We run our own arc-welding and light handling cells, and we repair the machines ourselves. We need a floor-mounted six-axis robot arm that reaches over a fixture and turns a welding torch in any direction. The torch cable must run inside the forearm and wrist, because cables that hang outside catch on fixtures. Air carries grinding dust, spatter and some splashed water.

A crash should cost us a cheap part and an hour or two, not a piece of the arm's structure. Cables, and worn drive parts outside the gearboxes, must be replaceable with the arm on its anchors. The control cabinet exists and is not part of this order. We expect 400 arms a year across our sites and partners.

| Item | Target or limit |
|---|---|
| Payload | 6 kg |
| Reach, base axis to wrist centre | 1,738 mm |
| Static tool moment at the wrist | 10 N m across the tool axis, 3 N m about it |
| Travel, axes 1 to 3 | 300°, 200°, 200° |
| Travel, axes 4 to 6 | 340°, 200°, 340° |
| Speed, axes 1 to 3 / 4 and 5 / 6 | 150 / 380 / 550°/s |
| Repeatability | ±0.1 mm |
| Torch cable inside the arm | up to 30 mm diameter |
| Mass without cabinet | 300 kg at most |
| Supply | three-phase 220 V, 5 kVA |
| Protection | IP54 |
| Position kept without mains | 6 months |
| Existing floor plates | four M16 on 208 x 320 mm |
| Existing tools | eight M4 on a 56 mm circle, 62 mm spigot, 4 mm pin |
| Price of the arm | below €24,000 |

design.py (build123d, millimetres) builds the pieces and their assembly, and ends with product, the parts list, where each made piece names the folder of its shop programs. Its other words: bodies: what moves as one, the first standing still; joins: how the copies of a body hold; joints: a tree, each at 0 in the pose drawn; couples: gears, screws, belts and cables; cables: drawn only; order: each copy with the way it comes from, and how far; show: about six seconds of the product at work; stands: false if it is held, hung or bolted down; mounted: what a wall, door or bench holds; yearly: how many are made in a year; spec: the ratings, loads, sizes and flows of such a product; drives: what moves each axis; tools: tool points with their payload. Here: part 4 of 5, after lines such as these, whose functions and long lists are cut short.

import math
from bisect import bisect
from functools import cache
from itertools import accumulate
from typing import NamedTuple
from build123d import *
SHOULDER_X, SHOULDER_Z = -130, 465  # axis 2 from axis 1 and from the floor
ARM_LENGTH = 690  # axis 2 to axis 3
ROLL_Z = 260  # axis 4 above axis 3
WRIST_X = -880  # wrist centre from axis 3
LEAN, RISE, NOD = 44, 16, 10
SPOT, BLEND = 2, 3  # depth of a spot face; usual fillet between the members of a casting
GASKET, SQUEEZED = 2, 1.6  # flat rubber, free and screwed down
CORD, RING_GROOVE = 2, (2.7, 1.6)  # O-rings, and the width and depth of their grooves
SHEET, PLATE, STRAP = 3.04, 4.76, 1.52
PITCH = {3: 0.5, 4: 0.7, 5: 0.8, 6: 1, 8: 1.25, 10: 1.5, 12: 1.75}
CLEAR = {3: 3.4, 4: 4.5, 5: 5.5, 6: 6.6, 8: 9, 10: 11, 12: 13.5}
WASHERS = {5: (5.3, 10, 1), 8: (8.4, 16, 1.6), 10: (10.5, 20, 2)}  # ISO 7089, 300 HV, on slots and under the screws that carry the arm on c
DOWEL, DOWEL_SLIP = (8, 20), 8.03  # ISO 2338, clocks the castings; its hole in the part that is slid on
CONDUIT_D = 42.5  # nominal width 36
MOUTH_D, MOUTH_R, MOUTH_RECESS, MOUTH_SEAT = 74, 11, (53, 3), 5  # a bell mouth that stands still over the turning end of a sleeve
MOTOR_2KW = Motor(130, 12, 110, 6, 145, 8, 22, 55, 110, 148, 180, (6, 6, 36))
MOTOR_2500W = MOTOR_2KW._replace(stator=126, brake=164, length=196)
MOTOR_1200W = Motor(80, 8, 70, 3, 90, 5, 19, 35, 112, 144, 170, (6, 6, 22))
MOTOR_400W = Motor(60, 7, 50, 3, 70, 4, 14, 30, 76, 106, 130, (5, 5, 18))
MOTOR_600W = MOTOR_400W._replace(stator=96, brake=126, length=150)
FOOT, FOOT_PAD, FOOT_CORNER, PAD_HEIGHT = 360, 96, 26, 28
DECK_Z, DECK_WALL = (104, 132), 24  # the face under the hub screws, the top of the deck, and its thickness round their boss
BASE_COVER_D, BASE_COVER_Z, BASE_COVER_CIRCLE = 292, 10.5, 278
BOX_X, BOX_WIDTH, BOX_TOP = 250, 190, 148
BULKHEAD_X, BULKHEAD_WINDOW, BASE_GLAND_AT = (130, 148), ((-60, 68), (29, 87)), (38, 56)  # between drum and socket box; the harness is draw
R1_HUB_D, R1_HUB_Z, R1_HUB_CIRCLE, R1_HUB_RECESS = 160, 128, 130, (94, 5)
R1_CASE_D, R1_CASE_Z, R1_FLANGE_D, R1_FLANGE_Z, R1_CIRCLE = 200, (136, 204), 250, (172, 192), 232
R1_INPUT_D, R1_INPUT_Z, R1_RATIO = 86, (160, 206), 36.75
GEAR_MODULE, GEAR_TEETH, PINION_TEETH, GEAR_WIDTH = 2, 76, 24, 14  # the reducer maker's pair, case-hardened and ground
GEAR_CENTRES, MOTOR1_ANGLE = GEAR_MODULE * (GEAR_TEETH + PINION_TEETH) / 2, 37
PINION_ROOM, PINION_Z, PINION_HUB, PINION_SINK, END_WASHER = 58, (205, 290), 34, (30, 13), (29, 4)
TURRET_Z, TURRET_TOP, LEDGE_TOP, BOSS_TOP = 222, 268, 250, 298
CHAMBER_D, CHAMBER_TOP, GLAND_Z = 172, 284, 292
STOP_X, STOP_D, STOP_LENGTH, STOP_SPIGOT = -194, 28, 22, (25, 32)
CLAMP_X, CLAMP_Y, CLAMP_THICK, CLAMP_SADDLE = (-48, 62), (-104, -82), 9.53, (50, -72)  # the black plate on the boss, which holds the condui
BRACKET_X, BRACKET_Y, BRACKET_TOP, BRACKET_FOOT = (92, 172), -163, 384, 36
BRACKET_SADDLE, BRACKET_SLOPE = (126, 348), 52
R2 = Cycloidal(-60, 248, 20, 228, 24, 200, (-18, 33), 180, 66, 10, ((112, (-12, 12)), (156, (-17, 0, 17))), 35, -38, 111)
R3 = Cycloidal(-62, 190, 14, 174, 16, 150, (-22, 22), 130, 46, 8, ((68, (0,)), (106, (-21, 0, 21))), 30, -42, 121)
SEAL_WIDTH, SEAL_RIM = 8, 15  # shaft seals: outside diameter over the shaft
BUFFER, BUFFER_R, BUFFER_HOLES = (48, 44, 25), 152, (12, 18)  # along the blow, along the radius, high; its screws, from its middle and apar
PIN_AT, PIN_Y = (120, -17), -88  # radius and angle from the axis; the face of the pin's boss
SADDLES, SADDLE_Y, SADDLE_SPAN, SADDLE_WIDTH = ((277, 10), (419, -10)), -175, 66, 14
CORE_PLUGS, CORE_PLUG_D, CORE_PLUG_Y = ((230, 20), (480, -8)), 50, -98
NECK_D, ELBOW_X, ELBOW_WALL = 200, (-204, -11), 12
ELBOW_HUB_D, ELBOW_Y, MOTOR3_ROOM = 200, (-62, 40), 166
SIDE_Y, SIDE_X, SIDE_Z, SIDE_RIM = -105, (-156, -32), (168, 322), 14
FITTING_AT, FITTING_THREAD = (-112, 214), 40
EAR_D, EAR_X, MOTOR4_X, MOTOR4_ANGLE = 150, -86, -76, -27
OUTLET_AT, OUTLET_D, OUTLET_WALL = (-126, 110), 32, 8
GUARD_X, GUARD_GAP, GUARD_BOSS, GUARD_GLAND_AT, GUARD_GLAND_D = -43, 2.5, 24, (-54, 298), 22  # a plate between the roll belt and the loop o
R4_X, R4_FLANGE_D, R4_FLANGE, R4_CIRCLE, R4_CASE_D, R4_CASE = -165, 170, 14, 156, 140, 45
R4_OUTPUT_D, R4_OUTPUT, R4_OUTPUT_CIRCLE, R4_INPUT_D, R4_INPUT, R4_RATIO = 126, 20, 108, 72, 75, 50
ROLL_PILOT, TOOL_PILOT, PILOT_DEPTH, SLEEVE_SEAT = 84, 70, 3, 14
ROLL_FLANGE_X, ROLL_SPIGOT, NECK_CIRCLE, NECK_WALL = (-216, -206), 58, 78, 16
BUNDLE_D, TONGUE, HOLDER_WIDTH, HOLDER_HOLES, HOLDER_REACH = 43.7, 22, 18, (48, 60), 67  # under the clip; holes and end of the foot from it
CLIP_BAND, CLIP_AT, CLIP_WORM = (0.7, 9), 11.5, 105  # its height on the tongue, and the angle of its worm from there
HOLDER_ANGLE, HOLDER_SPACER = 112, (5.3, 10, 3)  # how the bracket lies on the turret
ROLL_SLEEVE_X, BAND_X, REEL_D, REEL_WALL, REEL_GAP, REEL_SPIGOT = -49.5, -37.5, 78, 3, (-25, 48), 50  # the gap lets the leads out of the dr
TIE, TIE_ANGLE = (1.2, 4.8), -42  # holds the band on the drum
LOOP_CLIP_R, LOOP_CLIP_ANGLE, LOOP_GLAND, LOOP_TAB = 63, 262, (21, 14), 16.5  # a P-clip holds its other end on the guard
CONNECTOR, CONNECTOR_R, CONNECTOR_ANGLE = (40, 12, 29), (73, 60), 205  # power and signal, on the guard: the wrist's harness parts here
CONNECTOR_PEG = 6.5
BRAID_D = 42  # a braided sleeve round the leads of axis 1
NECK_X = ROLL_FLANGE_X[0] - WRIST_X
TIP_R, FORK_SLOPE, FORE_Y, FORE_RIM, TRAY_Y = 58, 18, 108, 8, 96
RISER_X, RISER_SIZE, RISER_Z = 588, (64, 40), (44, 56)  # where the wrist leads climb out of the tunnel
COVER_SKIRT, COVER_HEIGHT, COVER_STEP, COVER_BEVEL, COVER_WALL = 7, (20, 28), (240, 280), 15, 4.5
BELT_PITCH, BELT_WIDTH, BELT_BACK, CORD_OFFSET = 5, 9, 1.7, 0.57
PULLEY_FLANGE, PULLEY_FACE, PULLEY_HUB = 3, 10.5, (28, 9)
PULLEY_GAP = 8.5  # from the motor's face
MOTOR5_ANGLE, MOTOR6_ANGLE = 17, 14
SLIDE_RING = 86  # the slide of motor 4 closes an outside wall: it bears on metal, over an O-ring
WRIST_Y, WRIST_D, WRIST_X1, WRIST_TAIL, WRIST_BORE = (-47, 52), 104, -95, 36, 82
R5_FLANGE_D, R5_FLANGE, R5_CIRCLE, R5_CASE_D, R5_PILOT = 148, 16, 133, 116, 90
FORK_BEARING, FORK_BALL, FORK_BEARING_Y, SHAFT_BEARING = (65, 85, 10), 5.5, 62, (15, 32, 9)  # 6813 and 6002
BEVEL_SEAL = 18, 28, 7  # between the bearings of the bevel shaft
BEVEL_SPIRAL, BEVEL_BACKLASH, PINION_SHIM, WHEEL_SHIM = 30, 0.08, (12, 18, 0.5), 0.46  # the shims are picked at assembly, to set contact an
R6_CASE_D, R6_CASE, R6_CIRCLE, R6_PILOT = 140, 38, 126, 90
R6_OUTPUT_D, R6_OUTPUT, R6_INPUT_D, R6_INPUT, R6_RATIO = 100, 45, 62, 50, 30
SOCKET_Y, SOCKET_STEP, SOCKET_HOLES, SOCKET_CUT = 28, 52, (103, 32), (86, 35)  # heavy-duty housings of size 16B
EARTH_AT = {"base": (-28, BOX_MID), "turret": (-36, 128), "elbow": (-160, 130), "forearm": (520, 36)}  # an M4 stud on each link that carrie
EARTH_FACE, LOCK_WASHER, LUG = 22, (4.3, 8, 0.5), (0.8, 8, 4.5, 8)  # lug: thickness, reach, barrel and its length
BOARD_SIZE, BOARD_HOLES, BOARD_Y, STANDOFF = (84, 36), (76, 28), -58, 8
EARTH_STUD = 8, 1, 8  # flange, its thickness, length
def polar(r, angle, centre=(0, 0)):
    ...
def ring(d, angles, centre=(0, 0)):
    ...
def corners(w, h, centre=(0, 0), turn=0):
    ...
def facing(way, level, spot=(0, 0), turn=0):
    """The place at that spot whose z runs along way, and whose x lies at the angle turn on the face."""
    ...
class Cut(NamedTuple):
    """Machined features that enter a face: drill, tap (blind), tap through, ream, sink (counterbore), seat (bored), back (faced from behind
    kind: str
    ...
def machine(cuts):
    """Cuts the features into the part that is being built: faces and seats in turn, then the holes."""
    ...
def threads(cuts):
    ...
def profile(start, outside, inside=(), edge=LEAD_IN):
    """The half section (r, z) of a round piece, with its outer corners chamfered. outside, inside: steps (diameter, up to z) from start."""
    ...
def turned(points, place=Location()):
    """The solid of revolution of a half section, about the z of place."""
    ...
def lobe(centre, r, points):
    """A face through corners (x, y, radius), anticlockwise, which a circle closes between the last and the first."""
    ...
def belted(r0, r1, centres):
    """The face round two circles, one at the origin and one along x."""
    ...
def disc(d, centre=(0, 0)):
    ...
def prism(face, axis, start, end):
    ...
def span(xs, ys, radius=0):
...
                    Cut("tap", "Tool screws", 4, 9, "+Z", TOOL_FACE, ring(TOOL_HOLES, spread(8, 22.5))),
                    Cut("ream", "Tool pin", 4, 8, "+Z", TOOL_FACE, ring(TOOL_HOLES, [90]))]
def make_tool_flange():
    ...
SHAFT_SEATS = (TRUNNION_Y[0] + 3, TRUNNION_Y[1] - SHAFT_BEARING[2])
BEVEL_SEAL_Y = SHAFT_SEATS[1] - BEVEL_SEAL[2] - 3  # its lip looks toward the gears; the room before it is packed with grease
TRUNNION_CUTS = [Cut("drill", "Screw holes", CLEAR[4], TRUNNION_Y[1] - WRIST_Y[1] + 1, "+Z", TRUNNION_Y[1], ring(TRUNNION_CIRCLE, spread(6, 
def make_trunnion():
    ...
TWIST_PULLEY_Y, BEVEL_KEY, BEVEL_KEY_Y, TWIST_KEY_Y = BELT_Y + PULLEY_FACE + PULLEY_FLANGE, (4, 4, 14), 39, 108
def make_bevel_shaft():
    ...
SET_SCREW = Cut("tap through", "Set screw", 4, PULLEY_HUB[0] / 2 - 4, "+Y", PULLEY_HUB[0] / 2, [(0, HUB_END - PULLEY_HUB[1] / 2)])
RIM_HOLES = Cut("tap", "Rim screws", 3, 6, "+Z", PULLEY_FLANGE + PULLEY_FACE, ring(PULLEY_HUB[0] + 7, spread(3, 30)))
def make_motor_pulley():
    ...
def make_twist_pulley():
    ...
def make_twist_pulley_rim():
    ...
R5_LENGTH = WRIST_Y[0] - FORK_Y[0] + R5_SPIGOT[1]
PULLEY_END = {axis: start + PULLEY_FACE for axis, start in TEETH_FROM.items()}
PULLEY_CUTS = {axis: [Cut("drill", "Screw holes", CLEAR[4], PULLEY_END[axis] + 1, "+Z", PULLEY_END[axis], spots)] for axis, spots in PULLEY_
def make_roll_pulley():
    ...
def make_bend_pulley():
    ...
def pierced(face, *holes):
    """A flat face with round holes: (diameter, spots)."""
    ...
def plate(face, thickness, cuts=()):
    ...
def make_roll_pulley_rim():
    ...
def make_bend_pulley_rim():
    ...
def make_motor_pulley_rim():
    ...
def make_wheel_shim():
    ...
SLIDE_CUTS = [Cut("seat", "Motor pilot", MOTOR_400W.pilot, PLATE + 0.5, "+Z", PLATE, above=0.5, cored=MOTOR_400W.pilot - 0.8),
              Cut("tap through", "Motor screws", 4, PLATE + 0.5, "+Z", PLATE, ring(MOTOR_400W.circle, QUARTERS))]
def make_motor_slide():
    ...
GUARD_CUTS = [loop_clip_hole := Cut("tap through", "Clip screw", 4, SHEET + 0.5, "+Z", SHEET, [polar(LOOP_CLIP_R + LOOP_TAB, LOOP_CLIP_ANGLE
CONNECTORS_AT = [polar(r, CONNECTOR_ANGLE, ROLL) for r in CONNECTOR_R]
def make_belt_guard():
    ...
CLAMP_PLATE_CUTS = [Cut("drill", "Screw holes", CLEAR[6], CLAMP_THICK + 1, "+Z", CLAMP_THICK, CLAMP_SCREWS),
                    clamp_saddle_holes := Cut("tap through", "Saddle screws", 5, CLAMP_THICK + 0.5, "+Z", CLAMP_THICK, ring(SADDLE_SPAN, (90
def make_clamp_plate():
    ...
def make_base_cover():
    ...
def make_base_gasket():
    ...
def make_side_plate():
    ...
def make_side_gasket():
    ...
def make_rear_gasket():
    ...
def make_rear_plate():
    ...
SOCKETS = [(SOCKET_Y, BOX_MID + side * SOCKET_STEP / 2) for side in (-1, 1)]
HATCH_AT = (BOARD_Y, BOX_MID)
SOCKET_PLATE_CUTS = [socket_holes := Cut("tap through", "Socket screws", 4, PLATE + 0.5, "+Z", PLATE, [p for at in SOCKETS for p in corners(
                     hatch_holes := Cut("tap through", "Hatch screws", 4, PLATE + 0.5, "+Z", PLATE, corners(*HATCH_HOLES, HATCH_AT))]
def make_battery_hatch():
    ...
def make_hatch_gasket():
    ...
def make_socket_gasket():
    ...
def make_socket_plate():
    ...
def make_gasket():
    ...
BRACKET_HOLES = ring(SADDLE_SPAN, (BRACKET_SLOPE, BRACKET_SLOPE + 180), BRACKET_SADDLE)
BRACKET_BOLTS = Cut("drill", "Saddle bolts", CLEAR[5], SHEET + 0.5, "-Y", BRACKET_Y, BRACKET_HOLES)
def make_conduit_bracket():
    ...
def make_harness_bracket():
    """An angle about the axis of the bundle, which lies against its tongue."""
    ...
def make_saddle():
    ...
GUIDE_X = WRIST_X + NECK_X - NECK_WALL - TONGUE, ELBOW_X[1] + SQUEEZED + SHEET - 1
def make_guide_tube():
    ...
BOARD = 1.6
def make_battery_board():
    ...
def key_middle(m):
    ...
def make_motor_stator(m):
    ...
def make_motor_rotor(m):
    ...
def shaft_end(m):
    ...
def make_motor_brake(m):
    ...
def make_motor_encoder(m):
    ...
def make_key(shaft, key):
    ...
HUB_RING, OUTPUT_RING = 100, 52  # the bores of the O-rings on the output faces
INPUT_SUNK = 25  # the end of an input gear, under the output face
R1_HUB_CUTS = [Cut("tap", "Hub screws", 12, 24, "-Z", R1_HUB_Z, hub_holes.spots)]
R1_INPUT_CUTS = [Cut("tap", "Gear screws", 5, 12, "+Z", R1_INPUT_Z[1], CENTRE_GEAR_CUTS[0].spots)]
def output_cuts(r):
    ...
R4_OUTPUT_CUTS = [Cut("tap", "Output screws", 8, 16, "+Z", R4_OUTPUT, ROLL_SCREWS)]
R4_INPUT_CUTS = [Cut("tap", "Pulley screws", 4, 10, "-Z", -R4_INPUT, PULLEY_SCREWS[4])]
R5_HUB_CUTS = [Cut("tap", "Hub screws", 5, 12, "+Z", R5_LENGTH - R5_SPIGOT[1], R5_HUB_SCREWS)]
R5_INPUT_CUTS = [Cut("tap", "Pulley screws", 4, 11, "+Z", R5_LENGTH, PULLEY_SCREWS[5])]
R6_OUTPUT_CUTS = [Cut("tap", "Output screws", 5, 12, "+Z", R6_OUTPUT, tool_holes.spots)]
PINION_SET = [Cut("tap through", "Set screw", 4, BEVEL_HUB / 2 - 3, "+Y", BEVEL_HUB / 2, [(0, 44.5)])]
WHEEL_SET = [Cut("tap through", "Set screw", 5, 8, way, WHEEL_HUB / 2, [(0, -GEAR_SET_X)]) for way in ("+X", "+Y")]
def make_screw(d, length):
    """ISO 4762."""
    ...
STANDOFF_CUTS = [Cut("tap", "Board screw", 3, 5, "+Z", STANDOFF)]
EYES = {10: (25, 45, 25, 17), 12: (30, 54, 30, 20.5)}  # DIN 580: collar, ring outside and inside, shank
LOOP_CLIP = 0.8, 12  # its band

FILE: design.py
def make_wrist_connector():
    """A keyed and latched plug and its socket, mated, along y; the socket's barbed foot snaps into the guard."""
    length, thickness, width = CONNECTOR
    peg = CONNECTOR_PEG / 2
    with BuildPart() as connector:
        add([prism(span((less - thickness / 2, thickness / 2 - less), (less, width - less), 2), "Y", start, end) for less, start, end in ((0.5, -length / 2, length / 2), (0, -length / 4, length / 4))])
        add(turned([(0, -SHEET - 3), (peg - 1, -SHEET - 3), (peg + 0.5, -SHEET - 0.1), (peg - 0.1, -SHEET - 0.1), (peg - 0.1, 1), (0, 1)]))
        add(prism(span((-thickness, thickness), (-0.8, 0.8)), "Z", -SHEET - 4, 0), mode=Mode.SUBTRACT)
    return connector.part


COUPLING_D, COUPLING_LENGTH = 14, 44


def make_coupling():
    """A keyed plug and its socket, mated, on the flying lead of a motor."""
    return round_piece(profile(0, [(COUPLING_D - 3, 12), (COUPLING_D, COUPLING_LENGTH - 12), (COUPLING_D - 3, COUPLING_LENGTH)]))


def make_earth_lug():
    """A ring terminal, bent square; its barrel stands beside the screw."""
    thickness, reach, barrel, length = LUG
    with BuildPart() as lug:
        extrude(pierced(belted(LOCK_WASHER[1] / 2, barrel / 2 + 0.5, reach), (LOCK_WASHER[0], [(0, 0)])), thickness, dir=(0, 0, 1))
        add(prism(disc(barrel, (reach, 0)), "Z", thickness, thickness + length))
    return lug.part


SOCKET_HEIGHT, SOCKET_DEPTH, SOCKET_SEAL = 29, 14, (1.5, 1.2)  # its flange gasket, free and screwed down


def make_socket_seal():
    return plate(pierced(span((-56.5, 56.5), (-21.5, 21.5), 4) - span((-43, 43), (-17.5, 17.5), 3), (CLEAR[4], corners(*SOCKET_HOLES))), SOCKET_SEAL[0])


def make_socket():
    """A bulkhead housing of size 16B with its insert and locking lever."""
    with BuildPart() as socket:
        add([prism(span((-56.5, 56.5), (-21.5, 21.5), 4), "Z", 0, 4), prism(span((-46.5, 46.5), (-21, 21), 4), "Z", 4, SOCKET_HEIGHT), prism(span((-39, 39), (-17, 17), 2), "Z", -SOCKET_DEPTH, 0)])
        add(prism(span((-42, 42), (-18, 18), 2) - span((-36, 36), (-13, 13), 2), "Z", 12, SOCKET_HEIGHT + 1), mode=Mode.SUBTRACT)
        add([prism(span((side * 46, side * 49), (-8, 8)), "Z", 14, SOCKET_HEIGHT + 6) for side in (-1, 1)])
        machine([Cut("drill", "Flange holes", CLEAR[4], 5, "+Z", 4, corners(*SOCKET_HOLES))])
    return socket.part


FITTING_D, FITTING_RISE, FITTING_SPOUT, FITTING_SHANK, FITTING_BORE, LOCK_NUT = 56, 34, 58, 12, 35, (50, 6)


def make_conduit_elbow():
    """A 90 degree fitting for nominal width 36, with an M40 thread; its spout points along x."""
    with BuildPart() as fitting:
        add(turned([(0, -FITTING_SHANK), (FITTING_THREAD / 2, -FITTING_SHANK), (FITTING_THREAD / 2, 0), (FITTING_D / 2, 0), (FITTING_D / 2, 5), (FITTING_D / 2 - 3, 5), (FITTING_D / 2 - 3, FITTING_RISE), (0, FITTING_RISE)]))
        with Locations((0, 0, FITTING_RISE)):
            Sphere(FITTING_D / 2 - 1, rotation=(0, 0, 180))
        add(turned(profile(0, [(FITTING_D - 5, FITTING_SPOUT - 22), (FITTING_D, FITTING_SPOUT)], edge=1.5), facing("+X", 0, (0, FITTING_RISE))))
        seam = lobe((0, FITTING_RISE), FITTING_D / 2 + 1.5, [(-FITTING_D / 2 - 1.5, 6), (FITTING_SPOUT - 23, 6), (FITTING_SPOUT - 23, FITTING_RISE + FITTING_D / 2 + 1.5)])
        add([prism(seam, "Y", side * 0.4, side * 3) for side in (-1, 1)])  # the flanges of its two shells
        add([prism(disc(FITTING_BORE), "Z", -FITTING_SHANK - 1, FITTING_RISE), prism(disc(CONDUIT_D + 0.5, (0, FITTING_RISE)), "X", 0, FITTING_SPOUT + 1)], mode=Mode.SUBTRACT)
        with Locations((0, 0, FITTING_RISE)):
            Sphere(FITTING_D / 2 - 4.5, rotation=(0, 0, 180), mode=Mode.SUBTRACT)
    return fitting.part


def make_lock_nut():
    with BuildPart() as nut:
        with BuildSketch():
            RegularPolygon(LOCK_NUT[0] / 2, 6, major_radius=False)
            Circle(FITTING_THREAD / 2, mode=Mode.SUBTRACT)
        extrude(amount=LOCK_NUT[1])
    return nut.part


# ---------------------------------------------------------------- Where everything stands
HOME = Location()
SHOULDER_FRAME = Pos(SHOULDER_X, 0, SHOULDER_Z)
ARM = SHOULDER_FRAME * Rot(0, LEAN - 90, 0)
ELBOW = ARM * Pos(ARM_LENGTH, 0, 0) * Rot(0, 90 - LEAN + RISE, 0)
FORE = ELBOW * Pos(WRIST_X, 0, ROLL_Z)
WRIST = FORE * Rot(0, -NOD, 0)
FLIP = Rot(180, 0, 0)

REDUCER2, REDUCER3 = SHOULDER_FRAME * facing("-Y", R2.seat_y), ELBOW * facing("-Y", R3.seat_y)
OUTPUT2, OUTPUT3 = ARM * facing("-Y", R2.seat_y), ARM * facing("-Y", R3.seat_y, (ARM_LENGTH, 0))
REDUCER4, REDUCER5, REDUCER6 = ELBOW * facing("-X", R4_X, ROLL, 180), WRIST * facing("-Y", WRIST_Y[0]), WRIST * facing("-X", WRIST_X1)
HUB5, BEVEL_AXIS = FORE * facing("-Y", WRIST_Y[0]), WRIST * facing("+Y", 0)
MOTORS = {1: (MOTOR_2KW, facing("-Z", BOSS_TOP, MOTOR1_AT, MOTOR1_ANGLE + 90)),
          2: (MOTOR_2500W, SHOULDER_FRAME * facing("-Y", R2.seat_y - R2.motor_z, turn=-90)),
          3: (MOTOR_1200W, ELBOW * facing("-Y", R3.seat_y - R3.motor_z, turn=90)),
          4: (MOTOR_600W, ELBOW * facing("+X", MOTOR4_X, MOTOR4_AT, MOTOR4_ANGLE - 90)),
          5: (MOTOR_400W, FORE * facing("-Y", -TRAY_Y, MOTOR5_AT, MOTOR5_ANGLE - 90)),
          6: (MOTOR_400W, FORE * facing("+Y", TRAY_Y, MOTOR6_AT, MOTOR6_ANGLE))}
ROTORS = {n: place for n, (m, place) in MOTORS.items()} | {1: facing("-Z", BOSS_TOP, MOTOR1_AT, MOTOR1_ANGLE + 180 / PINION_TEETH)}
SLIDES = {4: MOTORS[4][1] * Rot(0, 0, 90), 5: MOTORS[5][1] * Rot(0, 0, 90), 6: MOTORS[6][1]}
CENTRE = Rot(0, 0, MOTOR1_ANGLE)
PULLEYS = {4: REDUCER4 * Pos(0, 0, -R4_INPUT) * FLIP, 5: HUB5 * Pos(0, 0, R5_LENGTH), 6: BEVEL_AXIS * Pos(0, 0, TWIST_PULLEY_Y) * FLIP}
ROLL_OUT, TOOL_OUT = REDUCER4 * Pos(0, 0, R4_OUTPUT), REDUCER6 * Pos(0, 0, R6_OUTPUT)
PLATE_X, SOCKET_SEAT = BOX_X + SQUEEZED, PLATE + SOCKET_SEAL[1]
EARTHS = {"base": facing("-X", PLATE_X - EARTH_STUD[1], EARTH_AT["base"]), "turret": facing("+Z", TURRET_TOP - SPOT, EARTH_AT["turret"], -90),
          "elbow": ELBOW * facing("+Y", ELBOW_Y[1] - SPOT, EARTH_AT["elbow"], 180), "forearm": FORE * facing("-Y", -TRAY_Y, EARTH_AT["forearm"], 90)}
LUGS = {link: place * Pos(0, 0, LOCK_WASHER[2]) for link, place in EARTHS.items()}
SUNK = Pos(0, 0, (SQUEEZED - GASKET) / 2)  # a gasket is drawn at its free thickness
SOCKET_PLATE, FITTING = facing("+X", PLATE_X), ELBOW * facing("-Y", SIDE_Y - SQUEEZED - SHEET, FITTING_AT, -90)
HATCH_X = PLATE_X + PLATE + SQUEEZED
BOARD_PLACE = facing("-X", HATCH_X - STANDOFF, HATCH_AT, 90)
BASE_LOOP_R, BASE_BEND, BASE_LOOP_ANGLE = 104, 42, 15  # the harness circles the drum, and comes to axis 1 from that angle
BASE_LOOP_Z = BASE_COVER_Z - SQUEEZED + BRAID_D / 2  # it lies on the base cover
HOLDERS = {"base": facing("-X", HOLDER_X + SHEET, BASE_GLAND_AT, 90), "turret": facing("+Z", HOLDER_Z + HOLDER_SPACER[2], turn=HOLDER_ANGLE), "forearm": FORE * facing("-X", NECK_X - NECK_WALL, turn=-90)}
BASE_GLAND, SWING_GLAND = facing("-X", HOLDER_X + SHEET, BASE_GLAND_AT, BASE_LOOP_ANGLE + 90), HOLDER_Z + HOLDER_SPACER[2] + TONGUE - GLAND_Z
GUIDE, ROLL_GLAND = ELBOW * facing("+X", 0, ROLL), NECK_WALL + TONGUE - 2
GUARD, PIN_PLACE, POST_PLACE = ELBOW * facing("+X", GUARD_X), ARM * facing("+Y", PIN_Y, PIN_SPOT), facing("+Z", POST_FOOT, POST_AT)
CONNECTORS = [ELBOW * facing("+X", GUARD_X + SHEET, spot, CONNECTOR_ANGLE) for spot in CONNECTORS_AT]
LOOP_CLIP_PLACE = ELBOW * facing("+X", GUARD_X + SHEET, polar(LOOP_CLIP_R, LOOP_CLIP_ANGLE, ROLL), LOOP_CLIP_ANGLE)
LOOP_GLAND_PLACE = LOOP_CLIP_PLACE * Pos(0, LOOP_GLAND[1] / 2, LOOP_GLAND[0] / 2 - 0.2 + LOOP_CLIP[0]) * Rot(90, 0, 0)
PINION_PLACE = ROTORS[1] * Pos(0, 0, BOSS_TOP - PINION_Z[0]) * FLIP
COUPLINGS = [FORE * facing("+X", 478, (y, 84)) for y in (-58, -40)]  # of motor 5, inside the near hand window
SADDLE_PLACES = [ARM * facing("-Y", SADDLE_Y, at, 90) for at in SADDLES]
BRACKET_SADDLE_PLACE = facing("+Y", BRACKET_Y + SHEET, BRACKET_SADDLE, BRACKET_SLOPE)
CLAMP_SADDLE_PLACE = facing("+Z", BOSS_TOP + CLAMP_THICK, CLAMP_SADDLE, 90)
BELT_GAP = PULLEY_GAP + PULLEY_FLANGE + (PULLEY_FACE - BELT_WIDTH) / 2
WHITE, BLACK, BLUE, DARK = "#eceef2 paint", "#26272b paint", "#9dbdf7 paint", "blackened steel"
PIECES, PLACES, BODIES, SCREWS = {}, {}, {}, {}


def copies(*names):
    return [f"{name}-{k + 1}" for name in names for k in range(len(PLACES[name]))]


def listed(name, entry, bodies, places):
    """Enters a piece: what it is, and the body and the place of each copy."""
    PIECES[name], PLACES[name] = entry, places if isinstance(places, list) else [places]
    for k, copy in enumerate(copies(name)):
        BODIES.setdefault(bodies if isinstance(bodies, str) else bodies[k], []).append(copy)


def made(name, bodies, places, material, finish, cuts=()):
    listed(name, {"folder": name.lower().replace(" ", "_"), "material": material, "finish": finish, "threads": threads(cuts)}, bodies, places)


def bought(name, bodies, places, what, finish=None, grams=None, cuts=(), **more):
    listed(name, {"bought": what} | {k: v for k, v in dict(finish=finish, grams=grams, threads=threads(cuts)).items() if v} | more, bodies, places)


def screws(name, body_name, d, length, frame, holes, lift=0):
    """Cap screws in the holes of a feature, with their heads lift above its face."""
    SCREWS[name] = d, length
    bought(name, body_name, [frame * p for p in holes.places(lift)], f"ISO4762 M{d}x{length}", "zinc steel")


def washered(name, body_name, d, length, frame, holes, lift=0):
    """Cap screws, each with a hardened washer under its head."""
    screws(name, body_name, d, length, frame, holes, lift + WASHERS[d][2])
    bought(name.replace("screw", "washer"), body_name, [frame * p for p in holes.places(lift)], f"ISO7089 M{d}", "zinc steel")


def named(cuts, name, way=None):
    return next(c for c in cuts if c.name == name and way in (None, c.way))


IRON, ALLOY, BAR, GEAR_STEEL, SHAFT_STEEL, SHEET_STEEL = "cast iron", "aluminium A356", "aluminium 6061-T6", "case-hardening steel 16MnCr5", "steel C45", "steel DC01"
made("Base", "base", HOME, IRON, BLACK, BASE_CUTS + BASE_JIG)
made("Stop post", "base", POST_PLACE, "structural steel S355", DARK)
made("Swing buffer", "base", POST_PLACE, "rubber NBR", "black rubber")
made("Bell mouth", ["base", "wrist"], [facing("-Z", DECK_Z[0] + MOUTH_SEAT), WRIST * facing("+X", WRIST_TAIL)], BAR, "aluminium")
made("Harness bracket", list(HOLDERS), list(HOLDERS.values()), SHEET_STEEL, "zinc steel")
made("Socket plate", "base", SOCKET_PLATE, "mild steel S235", "zinc steel", SOCKET_PLATE_CUTS)
made("Socket gasket", "base", facing("+X", BOX_X) * SUNK, "rubber NBR", "black rubber")
made("Base cover", "base", facing("-Z", BASE_COVER_Z - SQUEEZED), "aluminium 5052-H32", "aluminium")
made("Base gasket", "base", facing("-Z", BASE_COVER_Z) * SUNK, "rubber NBR", "black rubber")
made("Battery hatch", "base", facing("+X", HATCH_X), SHEET_STEEL, "zinc steel")
made("Hatch gasket", "base", facing("+X", PLATE_X + PLATE) * SUNK, "rubber NBR", "black rubber")
made("Battery board", "base", BOARD_PLACE, "FR4", "green plastic")
made("Turret", "turret", HOME, IRON, WHITE, TURRET_CUTS)
made("Gear housing", "turret", HOME, IRON, BLACK, HOUSING_CUTS)
made("Swing stop", "turret", facing("-Z", TURRET_Z, (STOP_X, 0)), "alloy steel 42CrMo4", "zinc steel")
made("Shoulder buffer", "turret", [facing("-Y", BUFFER_Y, *block) for block in BUFFERS], "rubber NBR", "light grey rubber")
made("Swing sleeve", "turret", Pos(0, 0, CHAMBER_TOP + SLEEVE_SEAT), SHAFT_STEEL, "steel")
made("Conduit bracket", "turret", HOME, SHEET_STEEL, WHITE)
made("Clamp plate", "turret", Pos(0, 0, BOSS_TOP), "mild steel S235", DARK, CLAMP_PLATE_CUTS)
made("End washer", "rotor 1", ROTORS[1] * Pos(0, 0, BOSS_TOP - PINION_Z[0] - PINION_SINK[1]), SHAFT_STEEL, DARK)
made("Lower arm", "lower arm", ARM, ALLOY, WHITE, ARM_CUTS)
made("Stop pin", "lower arm", PIN_PLACE, SHAFT_STEEL, DARK)
made("Stop ring", "lower arm", PIN_PLACE, "rubber NBR", "black rubber")
made("Saddle", ["lower arm", "lower arm", "turret", "turret"], [*SADDLE_PLACES, BRACKET_SADDLE_PLACE, CLAMP_SADDLE_PLACE], SHEET_STEEL, "zinc steel")
made("Elbow housing", "elbow", ELBOW, ALLOY, WHITE, ELBOW_CUTS)
made("Side gasket", "elbow", ELBOW * facing("-Y", SIDE_Y) * SUNK, "rubber NBR", "black rubber")
made("Side plate", "elbow", ELBOW * facing("-Y", SIDE_Y - SQUEEZED), "aluminium 5052-H32", WHITE)
made("Rear gasket", "elbow", ELBOW * facing("+X", ELBOW_X[1]) * SUNK, "rubber NBR", "black rubber")
made("Rear plate", "elbow", ELBOW * facing("+X", ELBOW_X[1] + SQUEEZED), "aluminium 5052-H32", WHITE)
made("Motor slide", ["elbow", "forearm", "forearm"], list(SLIDES.values()), "mild steel S235", DARK, SLIDE_CUTS)
made("Belt guard", "elbow", GUARD, "aluminium 5052-H32", "aluminium", GUARD_CUTS)
made("Motor pulley", [f"rotor {n}" for n in SLIDES], [ROTORS[n] * Pos(0, 0, PULLEY_GAP) for n in SLIDES], BAR, "aluminium", [SET_SCREW, RIM_HOLES])
made("Motor pulley rim", "rotor 6", PLACES["Motor pulley"][-1] * Pos(0, 0, RIM_HOLES.level), SHEET_STEEL, "zinc steel")
made("Roll pulley", "input 4", PULLEYS[4], BAR, "aluminium")
made("Roll pulley rim", "input 4", PULLEYS[4] * Pos(0, 0, PULLEY_END[4]), SHEET_STEEL, "zinc steel")
made("Roll flange", "forearm", ROLL_OUT, "aluminium 7075-T6", "black anodised aluminium", ROLL_FLANGE_CUTS)
made("Roll sleeve", "forearm", ROLL_OUT * Pos(0, 0, SLEEVE_SEAT - PILOT_DEPTH), BAR, "aluminium")
made("Guide tube", "forearm", GUIDE, "PA12", "light grey plastic")
made("Forearm", "forearm", FORE, ALLOY, WHITE, FOREARM_CUTS)
made("Gasket", "forearm", [FORE * facing("-Y", y) * SUNK for y in (-FORE_Y, FORE_Y + SQUEEZED)], "rubber NBR", "black rubber")
made("Near cover", "forearm", FORE * Pos(0, -FORE_Y - SQUEEZED, 0), ALLOY, BLUE)
made("Far cover", "forearm", FORE * Pos(0, FORE_Y + SQUEEZED, 0), ALLOY, BLUE)
made("Bend pulley", "input 5", PULLEYS[5], BAR, "aluminium")
made("Bend pulley rim", "input 5", PULLEYS[5] * Pos(0, 0, PULLEY_END[5]), SHEET_STEEL, "zinc steel")
made("Wrist housing", "wrist", WRIST, ALLOY, WHITE, WRIST_CUTS + WRIST_JIG)
made("Trunnion", "wrist", BEVEL_AXIS, SHAFT_STEEL, DARK)
made("Bevel shaft", "bevel shaft", BEVEL_AXIS, "alloy steel 42CrMo4", "steel")
made("Twist pulley", "bevel shaft", PULLEYS[6], BAR, "aluminium", [SET_SCREW])
made("Twist pulley rim", "bevel shaft", PULLEYS[6] * Pos(0, 0, RIM_HOLES.level), BAR, "aluminium")
made("Wheel shim", "input 6", REDUCER6 * Pos(0, 0, -R6_INPUT - WHEEL_SHIM), SHEET_STEEL, "steel")
made("Tool flange", "flange", TOOL_OUT, SHAFT_STEEL, "nickel", TOOL_FLANGE_CUTS)
made("Wrist sleeve", "flange", TOOL_OUT * Pos(0, 0, SLEEVE_SEAT - PILOT_DEPTH), SHAFT_STEEL, DARK)

# Servo motors: maker's name plate, mass in grams, and the link that carries each
PLATES = {MOTOR_2KW: ("2 kW 220 V 10 A, 9.5 N m, 3500 rpm", 9400), MOTOR_2500W: ("2.5 kW 220 V 13 A, 12 N m, 3500 rpm", 11000),
          MOTOR_1200W: ("1.2 kW 220 V 7 A, 4 N m, 5000 rpm", 4300), MOTOR_600W: ("600 W 220 V 4.5 A, 1.91 N m, 6000 rpm", 2200),
          MOTOR_400W: ("400 W 220 V 2.6 A, 1.27 N m, 6000 rpm", 1700)}
CARRIERS = {1: "turret", 2: "turret", 3: "elbow", 4: "elbow", 5: "forearm", 6: "forearm"}
for n, (motor, place) in MOTORS.items():
    unit, grams = f"AC servo motor {PLATES[motor][0]}, with shaft seal, thermal protector, 24 V brake and absolute encoder" + ", on flying leads" * (n == 5), PLATES[motor][1]
    bought(f"Motor {n} stator", CARRIERS[n], place, unit, "#1c1c1e paint", round(0.55 * grams))
    bought(f"Motor {n} rotor", f"rotor {n}", ROTORS[n], unit, "steel", round(0.22 * grams), shaft_end(motor))
    bought(f"Motor {n} brake", CARRIERS[n], place, unit, "#1c1c1e paint", round(0.18 * grams))
    bought(f"Motor {n} encoder", CARRIERS[n], place, unit, "#4a4b50 plastic", round(0.05 * grams))
    bought(f"Motor {n} key", f"rotor {n}", ROTORS[n] * Pos(0, 0, key_middle(motor)), "parallel key DIN 6885 A {}x{}x{}".format(*motor.key), "steel", material="steel C45")
    SCREWS[f"Motor {n} screw"] = motor.screw, {1: 25, 2: 20, 3: 16}.get(n, 12)
    bought(f"Motor {n} screw", CARRIERS[n], [place * FLIP * Pos(*at, motor.flange) for at in ring(motor.circle, QUARTERS)], "ISO4762 M{}x{}".format(*SCREWS[f"Motor {n} screw"]), "zinc steel")

UNIT = {1: "hollow cycloidal reducer size 120C, ratio 36.75, with main bearings", 2: "cycloidal reducer size 110E, ratio 111, with main bearings",
        3: "cycloidal reducer size 40E, ratio 121, with main bearings", 4: "large-bore strain wave reducer size 40, ratio 50, with crossed-roller bearing",
        5: "strain wave reducer size 32, ratio 50, with crossed-roller bearing", 6: "large-bore strain wave reducer size 32, ratio 30, with crossed-roller bearing"}
bought("Reducer 1 case", "turret", HOME, UNIT[1], DARK, 9400)
bought("Reducer 1 output", "base", HOME, UNIT[1], "steel", 8600, R1_HUB_CUTS)
bought("Reducer 1 input", "input 1", CENTRE, UNIT[1], "steel", 1500, R1_INPUT_CUTS)
bought("Reducer 2 case", "turret", REDUCER2, UNIT[2], "steel", 4800)
bought("Reducer 2 output", "lower arm", OUTPUT2, UNIT[2], "steel", 12200, output_cuts(R2))
bought("Reducer 2 input", "rotor 2", ROTORS[2] * Pos(0, 0, -R2.motor_z), UNIT[2], "steel", 400)
bought("Reducer 3 case", "elbow", REDUCER3, UNIT[3], DARK, 2700)
bought("Reducer 3 output", "lower arm", OUTPUT3, UNIT[3], "steel", 6300, output_cuts(R3))
bought("Reducer 3 input", "rotor 3", ROTORS[3] * Pos(0, 0, -R3.motor_z), UNIT[3], "steel", 300)
bought("Reducer 4 case", "elbow", REDUCER4, UNIT[4], DARK, 2500)
bought("Reducer 4 output", "forearm", REDUCER4, UNIT[4], "steel", 3200, R4_OUTPUT_CUTS)
bought("Reducer 4 input", "input 4", REDUCER4, UNIT[4], "steel", 1300, R4_INPUT_CUTS)
bought("Reducer 5 case", "wrist", REDUCER5, UNIT[5], DARK, 1600)
bought("Reducer 5 output", "forearm", HUB5, UNIT[5], DARK, 1300, R5_HUB_CUTS)
bought("Reducer 5 input", "input 5", HUB5, UNIT[5], "steel", 300, R5_INPUT_CUTS)
bought("Reducer 6 case", "wrist", REDUCER6, UNIT[6], DARK, 1700)
bought("Reducer 6 output", "flange", REDUCER6, UNIT[6], "steel", 1100, R6_OUTPUT_CUTS)
bought("Reducer 6 input", "input 6", REDUCER6, UNIT[6], "steel", 600)

bought("Centre gear", "input 1", CENTRE * Pos(0, 0, R1_INPUT_Z[1]), "hardened and ground centre gear for a size 120C, module 2, 76 teeth, DIN 3962 quality 6", "steel", material=GEAR_STEEL)
bought("Pinion", "rotor 1", PINION_PLACE, "hardened and ground input gear for a size 120C, module 2, 24 teeth, bore 22, DIN 3962 quality 6", "steel", material=GEAR_STEEL)
bought("Pinion bearing inner ring", "rotor 1", PINION_PLACE * Pos(0, 0, PINION_SHOULDER), "sealed ball bearing 6007-2RS, 35 x 62 x 14", "steel", 60)
bought("Pinion bearing outer ring", "turret", PINION_PLACE * Pos(0, 0, PINION_SHOULDER), "sealed ball bearing 6007-2RS, 35 x 62 x 14", "steel", 95)  # it slides in its seat
bought("Bevel pinion", "bevel shaft", BEVEL_AXIS, "hardened and lapped spiral bevel gear, module 1.5, 26 teeth, bore 12", "steel", cuts=PINION_SET, material=GEAR_STEEL)
bought("Bevel wheel", "input 6", WRIST * facing("-X", 0), "hardened and lapped spiral bevel gear, module 1.5, 52 teeth, bore 62", "steel", cuts=WHEEL_SET, material=GEAR_STEEL)
bought("Pinion shim", "bevel shaft", BEVEL_AXIS * Pos(0, 0, SHAFT_SEATS[0] - PINION_SHIM[2]), "shim ring DIN 988 12x18x0.5", "steel", material="steel DC01")
bought("Bevel key", "bevel shaft", BEVEL_AXIS * Pos(0, 0, BEVEL_KEY_Y), "parallel key DIN 6885 A 4x4x14", "steel", material="steel C45")
bought("Twist key", "bevel shaft", BEVEL_AXIS * Pos(0, 0, TWIST_KEY_Y), "parallel key DIN 6885 A 5x5x18", "steel", material="steel C45")
bought("Fork bearing inner ring", "wrist", BEVEL_AXIS * Pos(0, 0, FORK_BEARING_Y), "sealed ball bearing 6813-2RS, 65 x 85 x 10", "steel", 55)
bought("Fork bearing outer ring", "forearm", BEVEL_AXIS * Pos(0, 0, FORK_BEARING_Y), "sealed ball bearing 6813-2RS, 65 x 85 x 10", "steel", 75)
bought("Shaft bearing inner ring", "bevel shaft", [BEVEL_AXIS * Pos(0, 0, y) for y in SHAFT_SEATS], "sealed ball bearing 6002-2RS, 15 x 32 x 9", "steel", 11)
bought("Shaft bearing outer ring", "wrist", [BEVEL_AXIS * Pos(0, 0, y) for y in SHAFT_SEATS], "sealed ball bearing 6002-2RS, 15 x 32 x 9", "steel", 19)
bought("Bevel seal", "wrist", BEVEL_AXIS * Pos(0, 0, BEVEL_SEAL_Y + BEVEL_SEAL[2]) * FLIP, "shaft seal DIN 3760 A {}x{}x{} FKM".format(*BEVEL_SEAL), "black rubber", material="rubber FKM")
bought("Roll belt", "elbow", ELBOW * facing("+X", MOTOR4_X + BELT_GAP, ROLL, MOTOR4_ANGLE), "toothed belt HTD 500-5M-9", "black rubber", material="rubber CR")
bought("Bend belt", "forearm", FORE * facing("-Y", -TRAY_Y - BELT_GAP, turn=MOTOR5_ANGLE), "toothed belt HTD 800-5M-9", "black rubber", material="rubber CR")
bought("Twist belt", "forearm", FORE * facing("+Y", TRAY_Y + BELT_GAP, turn=MOTOR6_ANGLE), "toothed belt HTD 925-5M-9", "black rubber", material="rubber CR")
bought("Sleeve seal", ["base", "wrist"], [Pos(0, 0, R1_HUB_Z - SEAL_WIDTH), WRIST * facing("-X", WRIST_TAIL)], "shaft seal DIN 3760 A 50x65x8 NBR", "black rubber", material="rubber NBR")
for n, r, frame in ((2, R2, REDUCER2), (3, R3, REDUCER3)):
    bought(f"Input seal {n}", CARRIERS[n], frame * Pos(0, 0, r.motor_z + MOTORS[n][0].pilot_height + 0.5), f"shaft seal DIN 3760 A {r.input_d}x{r.input_d + SEAL_RIM}x8 NBR", "black rubber", material="rubber NBR")
    bought(f"O-ring {n}", CARRIERS[n], frame * Pos(0, 0, 0.4 * CORD), f"ORING {r.case_d + 3}x{CORD}")
bought("Hub O-ring", "base", Pos(0, 0, R1_HUB_Z + 0.4 * CORD), f"ORING {HUB_RING}x{CORD}")
bought("Output O-ring", "lower arm", [frame * Pos(0, 0, r.output_z - 0.4 * CORD) for frame, r in ((OUTPUT2, R2), (OUTPUT3, R3))], f"ORING {OUTPUT_RING}x{CORD}")
bought("O-ring 1", "turret", Pos(0, 0, R1_FLANGE_Z[1] - 0.4 * CORD), f"ORING {R1_CASE_D + 3}x{CORD}")
bought("Slide O-ring", "elbow", SLIDES[4] * Pos(0, 0, -RING_GROOVE[1] / 2), f"ORING {SLIDE_RING}x{CORD}")
bought("Dowel", ["turret", "lower arm", "lower arm", "forearm"],
       [Pos(*R1_DOWEL[0], TURRET_Z - DOWEL[1] / 2), OUTPUT2 * output_cuts(R2)[1].places(-DOWEL[1] / 2)[0], OUTPUT3 * output_cuts(R3)[1].places(-DOWEL[1] / 2)[0], FORE * neck_dowel.places(-DOWEL[1] / 2)[0]], "ISO2338 8x20")
# Each grease room has an inlet, and an outlet at its other end that stays open while it is filled.
bought("Grease plug", ["lower arm", "lower arm", "wrist"], [*[ARM * c.places()[0] for c in ARM_CUTS if c.name == "Grease port"], WRIST * wrist_outlet.places(-1)[0]], "ISO4026 M10x10", DARK)

bought("Drain plug", "base", drain_hole.places(), "ISO4026 M12x12", DARK)
bought("Inlet plug", ["turret", "turret", "elbow", "wrist"],
       [frame * c.places(-1)[0] for frame, cuts in ((HOME, TURRET_CUTS), (ELBOW, ELBOW_CUTS), (WRIST, WRIST_JIG)) for c in cuts if c.name == "Grease inlet"], "ISO4026 M10x10", DARK)
bought("Screw plug", "lower arm", [ARM * p for p in arm_fixing.places()], "ISO4026 M10x10", DARK)
bought("Core plug", "lower arm", [ARM * facing("+Y", CORE_PLUG_Y, at) for at in CORE_PLUGS], "core plug DIN 443, 50 mm", "zinc steel", material="steel DC01")  # drawn at its bonded size, without its spring
bought("Base eye", "base", [facing("+Z", PAD_HEIGHT - SPOT, at, a) for at, a in zip(base_eyes.spots, QUARTERS)], "lifting eye bolt DIN 580 M12", "zinc steel", 180,
       threads=[{"male": True, "d": 12, "pitch": PITCH[12], "from": [0, 0, 0], "to": [0, 0, -EYES[12][3]]}])
bought("Turret eye", "turret", [facing(side, *TURRET_EYES[side], turn) for side, turn in (("-Y", 50), ("+Y", 50), ("+X", 0))], "lifting eye bolt DIN 580 M10", "zinc steel", 110,
       threads=[{"male": True, "d": 10, "pitch": PITCH[10], "from": [0, 0, 0], "to": [0, 0, -EYES[10][3]]}])
bought("Power socket", "base", SOCKET_PLATE * Pos(*SOCKETS[0], SOCKET_SEAT), "heavy-duty connector size 16B, 40 poles 16 A 500 V, keyed", "light grey paint", 260)
bought("Signal socket", "base", SOCKET_PLATE * Pos(*SOCKETS[1], SOCKET_SEAT), "heavy-duty connector size 16B, 40 poles 10 A 250 V, keyed", "light grey paint", 240)
bought("Socket seal", "base", [SOCKET_PLATE * Pos(*at, (PLATE + SOCKET_SEAT - SOCKET_SEAL[0]) / 2) for at in SOCKETS], "flange gasket for a size 16B housing", "black rubber", material="rubber NBR")
bought("Standoff", "base", [BOARD_PLACE * Pos(*at, -STANDOFF) for at in corners(*BOARD_HOLES)], f"tapped weld stud ISO 13918 IT, M3 x {STANDOFF}", "zinc steel", cuts=STANDOFF_CUTS, material="mild steel S235")
bought("Conduit elbow", "elbow", FITTING, "conduit elbow fitting 90 degrees, NW36, M40", "#74767c plastic", material="PA6",
       threads=[{"male": True, "d": FITTING_THREAD, "pitch": 1.5, "from": [0, 0, 0], "to": [0, 0, -FITTING_SHANK]}])
bought("Lock nut", "elbow", FITTING * Pos(0, 0, -SHEET - LOCK_NUT[1]), "lock nut M40 x 1.5", "#74767c plastic", material="PA6",
       threads=[{"male": False, "d": FITTING_THREAD, "pitch": 1.5, "from": [0, 0, 0], "to": [0, 0, LOCK_NUT[1]]}])
bought("Blanking plug", "elbow", ELBOW * facing("+X", ELBOW_X[1] + SQUEEZED + SHEET, ROLL), f"blanking grommet for a {REEL_SPIGOT + 4} mm hole", "black rubber", material="rubber EPDM")
for name, link, place, size in (("Base gland", "base", BASE_GLAND, "44 mm, for 15 cables"), ("Swing gland", "turret", Pos(0, 0, GLAND_Z), "44 mm, for 15 cables"),
                                ("Conduit gland", "elbow", FITTING * Pos(0, 0, -FITTING_SHANK), "35 mm, for 10 cables"),
                                ("Guard gland", "elbow", GUARD * Pos(*GUARD_GLAND_AT), "22 mm, grooved for a 3 mm panel, for 5 cables"),
                                ("Outlet gland", "elbow", ELBOW * facing("-Y", ELBOW_Y[1], OUTLET_AT), "32 mm, for 5 cables"),
                                ("Loop gland", "elbow", LOOP_GLAND_PLACE, "21 mm, for 5 cables"),
                                ("Roll gland", "forearm", GUIDE * Pos(0, 0, GUIDE_X[0]), "a segment of 44 mm, for 5 cables"),
                                ("Riser gland", "forearm", FORE * Pos(0, 0, RISER_Z[0]), "64 x 40, for 5 cables")):
    bought(name, link, place, f"split cable gland insert, {size}", "light grey plastic" if link == "forearm" else "black rubber", material="rubber EPDM")
CLIPPED = [Pos(0, 0, CLIP_AT + CLIP_BAND[1]) * FLIP, Pos(0, 0, CLIP_AT), Pos(0, 0, CLIP_AT)]  # each with its worm on the open side
bought("Hose clip", list(HOLDERS), [place * clip for place, clip in zip(HOLDERS.values(), CLIPPED)], "worm-drive hose clip DIN 3017, 32-50 x 9", "stainless steel", 22)
bought("Bracket spacer", "turret", turret_holder.places(), "spacer sleeve {} x {} x {}".format(*HOLDER_SPACER), "zinc steel", material="mild steel S235")
bought("Loop clip", "elbow", LOOP_CLIP_PLACE, "P-clip DIN 3016, 20 x 12", "zinc steel", material=SHEET_STEEL)
bought("Drum tie", "forearm", GUIDE * Rot(0, 0, TIE_ANGLE), "cable tie 4.8 x 120", "black plastic", material="PA6")
bought("Wrist connector", "elbow", CONNECTORS, "keyed and latched plug and socket, 14 poles 250 V 9 A, with a snap-in foot", "black plastic", 24, material="PA6")
bought("Lead coupling", "forearm", COUPLINGS, "keyed in-line plug and socket, 14 mm, 250 V 5 A", "black plastic", 12, material="PA6")
bought("Lock washer", list(EARTHS), list(EARTHS.values()), "serrated lock washer DIN 6798 A 4.3", "zinc steel", material="spring steel")
bought("Earth lug", list(LUGS), list(LUGS.values()), "earth ring lug M4 for 2.5 mm2, bent 90 degrees", "nickel", material="copper")
bought("Pulley set screw", [f"rotor {n}" for n in SLIDES] + ["bevel shaft"],
       [p * SET_SCREW.places((MOTOR_400W.shaft - PULLEY_HUB[0]) / 2 + 6)[0] for p in PLACES["Motor pulley"] + [PULLEYS[6]]], "ISO4026 M4x6", DARK)
bought("Pinion set screw", "bevel shaft", BEVEL_AXIS * PINION_SET[0].places()[0], "ISO4026 M4x6", DARK)
bought("Wheel set screw", "input 6", [PLACES["Bevel wheel"][0] * c.places(-1)[0] for c in WHEEL_SET], "ISO4026 M5x6", DARK)

# Cap screws are of class 10.9. All but those of covers and earth lugs go in with thread locker, as do set screws; plugs go in with thread sealant.
# Flange sealant closes the machined joints of gear housing, motors 1 and 4, reducer 6, tool flange and trunnion. Neither is drawn
screws("Hub screw", "base", 12, 45, HOME, hub_holes._replace(way="-Z", level=DECK_Z[0]))
screws("Base cover screw", "base", 5, 12, HOME, base_cover_holes, SQUEEZED + SHEET)
screws("Socket plate screw", "base", 5, 16, HOME, socket_plate_holes, SQUEEZED + PLATE)
screws("Hatch screw", "base", 4, 10, SOCKET_PLATE, hatch_holes, SQUEEZED + SHEET)
screws("Base bracket screw", "base", 5, 12, HOME, base_holder, SHEET)
screws("Turret bracket screw", "turret", 5, 14, HOME, turret_holder, HOLDER_SPACER[2] + SHEET)
screws("Neck bracket screw", "forearm", 5, 14, FORE, neck_holder._replace(way="-X", level=NECK_X - NECK_WALL), SHEET)
bought("Buffer screw", "turret", buffer_holes.places(BUFFER[2]), "ISO7380 M5x35", "zinc steel")
screws("Socket screw", "base", 4, 10, SOCKET_PLATE, socket_holes, SOCKET_SEAL[1] + 4)
bought("Earth stud", "base", EARTHS["base"] * Pos(0, 0, -EARTH_STUD[1]), f"flanged earthing weld stud, M4 x {EARTH_STUD[2]}", "zinc steel", material="mild steel S235",
       threads=[{"male": True, "d": 4, "pitch": PITCH[4], "from": [0, 0, EARTH_STUD[1]], "to": [0, 0, EARTH_STUD[2]]}])
bought("Earth nut", "base", LUGS["base"] * Pos(0, 0, LUG[0]) * Rot(0, 0, 30), "ISO4032 M4", "zinc steel")
SCREWS["Earth screw"] = 4, 8
bought("Earth screw", list(LUGS)[1:], [lug * Pos(0, 0, LUG[0]) for lug in list(LUGS.values())[1:]], "ISO4762 M4x8", "zinc steel")
screws("Board screw", "base", 3, 6, BOARD_PLACE, Cut("drill", "Board", 3.2, BOARD, "+Z", BOARD, corners(*BOARD_HOLES)))
screws("Case screw 1", "turret", 10, 35, HOME, r1_holes, R1_FLANGE_Z[1] - R1_FLANGE_Z[0])
screws("Turret screw", "turret", 10, 50, HOME, turret_holes)
screws("Stop screw", "turret", 8, 60, HOME, stop_hole, STOP_SPIGOT[1] + 0.5 + STOP_SEAT)
screws("Gear screw", "input 1", 5, 16, PLACES["Centre gear"][0], CENTRE_GEAR_CUTS[0])
screws("Pinion screw", "rotor 1", 8, 45, PLACES["End washer"][0], Cut("drill", "Washer", CLEAR[8], END_WASHER[1], "+Z", END_WASHER[1]))
screws("Bracket screw", "turret", 6, 12, HOME, bracket_holes, SHEET)
screws("Clamp plate screw", "turret", 6, 20, HOME, clamp_holes, CLAMP_THICK)
screws("Clamp saddle screw", "turret", 5, 10, PLACES["Clamp plate"][0], clamp_saddle_holes, STRAP)
bought("Saddle bolt", "turret", BRACKET_BOLTS.places(), "ISO7380 M5x12", "zinc steel")
bought("Saddle nut", "turret", [facing("+Y", BRACKET_Y + SHEET + STRAP, at, BRACKET_SLOPE + 30) for at in BRACKET_HOLES], "ISO7040 M5", "zinc steel")
screws("Case screw 2", "turret", 8, 35, HOME, named(TURRET_CUTS, "Case screws"), R2.flange)
for n, r in ((2, R2), (3, R3)):
    screws(f"Input screw {n}", f"rotor {n}", (end := shaft_end(MOTORS[n][0])[0]).d, 40, PLACES[f"Reducer {n} input"][0], end._replace(level=r.output_z - INPUT_SUNK))
washered("Output screw 2", "lower arm", 10, 35, ARM, named(ARM_CUTS, "Output screws"))
washered("Output screw 3", "lower arm", 8, 30, ARM, named(ARM_CUTS[::-1], "Output screws"))
screws("Saddle screw", "lower arm", 5, 10, ARM, saddle_holes, STRAP)
screws("Case screw 3", "elbow", 8, 30, ELBOW, named(ELBOW_CUTS, "Case screws"), R3.flange)
screws("Case screw 4", "elbow", 6, 25, ELBOW, r4_holes, R4_FLANGE)
washered("Slide screw 4", "elbow", 5, 16, ELBOW, slide4_holes, PLATE)
bought("Guard screw", "elbow", [ELBOW * p for p in guard_holes.places(SHEET)], "ISO7380 M4x10", "zinc steel")
bought("Clip screw", "elbow", GUARD * loop_clip_hole.places(2 * LOOP_CLIP[0])[0], "ISO7380 M4x6", "zinc steel")
screws("Rim screw", "rotor 6", 3, 6, PLACES["Motor pulley"][-1], RIM_HOLES, STRAP)
screws("Side plate screw", "elbow", 4, 12, ELBOW, side_holes, SQUEEZED + SHEET)
screws("Rear plate screw", "elbow", 5, 14, ELBOW, rear_holes, SQUEEZED + SHEET)
screws("Roll pulley screw", "input 4", 4, 45, PULLEYS[4], PULLEY_CUTS[4][0], STRAP)
screws("Output screw 4", "forearm", 8, 35, ROLL_OUT, roll_holes)
washered("Neck screw", "forearm", 8, 30, FORE, neck_holes._replace(way="-X", level=NECK_X - NECK_WALL))
washered("Slide screw 5", "forearm", 5, 16, FORE, named(FOREARM_CUTS, "Slide screws", "-Y"), PLATE)
washered("Slide screw 6", "forearm", 5, 16, FORE, named(FOREARM_CUTS, "Slide screws", "+Y"), PLATE)
screws("Output screw 5", "forearm", 5, 20, FORE, r5_hub_holes)
screws("Near cover screw", "forearm", 4, 18, FORE, named(FOREARM_CUTS, "Cover screws", "-Y"), SQUEEZED + COVER_SKIRT + 1)
screws("Far cover screw", "forearm", 4, 18, FORE, named(FOREARM_CUTS, "Cover screws", "+Y"), SQUEEZED + COVER_SKIRT + 1)
screws("Bend pulley screw", "input 5", 4, 40, PULLEYS[5], PULLEY_CUTS[5][0], STRAP)
screws("Case screw 5", "wrist", 4, 25, WRIST, r5_holes, R5_FLANGE)
screws("Trunnion screw", "wrist", 4, 50, BEVEL_AXIS, TRUNNION_CUTS[0])
screws("Case screw 6", "wrist", 4, 45, WRIST, r6_holes, R6_CASE)
screws("Output screw 6", "flange", 5, 16, TOOL_OUT, tool_holes)


def placed(name, piece=None):
    """The copies of a piece, each in its place; a cap screw by its name alone."""
    piece = piece or make_screw(*SCREWS[name])
    return [place * piece for place in PLACES[name]]


if __name__ == "__main__":
    assembly = Compound(children=[
        *placed("Base", make_base()),  # Base
        *placed("Stop post", make_stop_post()),  # Stop post
        *placed("Swing buffer", make_swing_buffer()),  # Swing buffer
        *placed("Bell mouth", make_bell_mouth()),  # Bell mouth
        *placed("Harness bracket", make_harness_bracket()),  # Harness bracket
        *placed("Socket plate", make_socket_plate()),  # Socket plate
        *placed("Socket gasket", make_socket_gasket()),  # Socket gasket
        *placed("Base cover", make_base_cover()),  # Base cover
        *placed("Base gasket", make_base_gasket()),  # Base gasket
        *placed("Battery hatch", make_battery_hatch()),  # Battery hatch
        *placed("Hatch gasket", make_hatch_gasket()),  # Hatch gasket
        *placed("Battery board", make_battery_board()),  # Battery board
        *placed("Turret", make_turret()),  # Turret
        *placed("Gear housing", make_gear_housing()),  # Gear housing
        *placed("Swing stop", make_swing_stop()),  # Swing stop
        *placed("Shoulder buffer", make_shoulder_buffer()),  # Shoulder buffer
        *placed("Swing sleeve", make_swing_sleeve()),  # Swing sleeve
        *placed("Conduit bracket", make_conduit_bracket()),  # Conduit bracket
        *placed("Clamp plate", make_clamp_plate()),  # Clamp plate
        *placed("End washer", make_end_washer()),  # End washer
        *placed("Lower arm", make_lower_arm()),  # Lower arm
        *placed("Stop pin", make_stop_pin()),  # Stop pin
        *placed("Stop ring", make_stop_ring()),  # Stop ring
        *placed("Saddle", make_saddle()),  # Saddle
        *placed("Elbow housing", make_elbow_housing()),  # Elbow housing
        *placed("Side gasket", make_side_gasket()),  # Side gasket
        *placed("Side plate", make_side_plate()),  # Side plate
        *placed("Rear gasket", make_rear_gasket()),  # Rear gasket
        *placed("Rear plate", make_rear_plate()),  # Rear plate
        *placed("Motor slide", make_motor_slide()),  # Motor slide
        *placed("Belt guard", make_belt_guard()),  # Belt guard
        *placed("Motor pulley", make_motor_pulley()),  # Motor pulley
        *placed("Motor pulley rim", make_motor_pulley_rim()),  # Motor pulley rim
        *placed("Roll pulley", make_roll_pulley()),  # Roll pulley
        *placed("Roll pulley rim", make_roll_pulley_rim()),  # Roll pulley rim
        *placed("Roll flange", make_roll_flange()),  # Roll flange
        *placed("Roll sleeve", make_roll_sleeve()),  # Roll sleeve
        *placed("Guide tube", make_guide_tube()),  # Guide tube
        *placed("Forearm", make_forearm()),  # Forearm
        *placed("Gasket", make_gasket()),  # Gasket
        *placed("Near cover", make_near_cover()),  # Near cover
        *placed("Far cover", make_far_cover()),  # Far cover
        *placed("Bend pulley", make_bend_pulley()),  # Bend pulley
        *placed("Bend pulley rim", make_bend_pulley_rim()),  # Bend pulley rim

        *placed("Wrist housing", make_wrist_housing()),  # Wrist housing
        *placed("Trunnion", make_trunnion()),  # Trunnion
        *placed("Bevel shaft", make_bevel_shaft()),  # Bevel shaft
        *placed("Twist pulley", make_twist_pulley()),  # Twist pulley
        *placed("Twist pulley rim", make_twist_pulley_rim()),  # Twist pulley rim
        *placed("Wheel shim", make_wheel_shim()),  # Wheel shim
        *placed("Tool flange", make_tool_flange()),  # Tool flange
        *placed("Wrist sleeve", make_wrist_sleeve()),  # Wrist sleeve
        *placed("Motor 1 stator", make_motor_stator(MOTOR_2KW)),  # Motor 1 stator
        *placed("Motor 1 rotor", make_motor_rotor(MOTOR_2KW)),  # Motor 1 rotor
        *placed("Motor 1 brake", make_motor_brake(MOTOR_2KW)),  # Motor 1 brake
        *placed("Motor 1 encoder", make_motor_encoder(MOTOR_2KW)),  # Motor 1 encoder
        *placed("Motor 1 key", make_key(MOTOR_2KW.shaft, MOTOR_2KW.key)),  # Motor 1 key
        *placed("Motor 1 screw"),  # Motor 1 screw
        *placed("Motor 2 stator", make_motor_stator(MOTOR_2500W)),  # Motor 2 stator
        *placed("Motor 2 rotor", make_motor_rotor(MOTOR_2500W)),  # Motor 2 rotor
        *placed("Motor 2 brake", make_motor_brake(MOTOR_2500W)),  # Motor 2 brake
        *placed("Motor 2 encoder", make_motor_encoder(MOTOR_2500W)),  # Motor 2 encoder
        *placed("Motor 2 key", make_key(MOTOR_2500W.shaft, MOTOR_2500W.key)),  # Motor 2 key
        *placed("Motor 2 screw"),  # Motor 2 screw
        *placed("Motor 3 stator", make_motor_stator(MOTOR_1200W)),  # Motor 3 stator
        *placed("Motor 3 rotor", make_motor_rotor(MOTOR_1200W)),  # Motor 3 rotor
        *placed("Motor 3 brake", make_motor_brake(MOTOR_1200W)),  # Motor 3 brake
        *placed("Motor 3 encoder", make_motor_encoder(MOTOR_1200W)),  # Motor 3 encoder
        *placed("Motor 3 key", make_key(MOTOR_1200W.shaft, MOTOR_1200W.key)),  # Motor 3 key
        *placed("Motor 3 screw"),  # Motor 3 screw
        *placed("Motor 4 stator", make_motor_stator(MOTOR_600W)),  # Motor 4 stator
        *placed("Motor 4 rotor", make_motor_rotor(MOTOR_600W)),  # Motor 4 rotor
        *placed("Motor 4 brake", make_motor_brake(MOTOR_600W)),  # Motor 4 brake
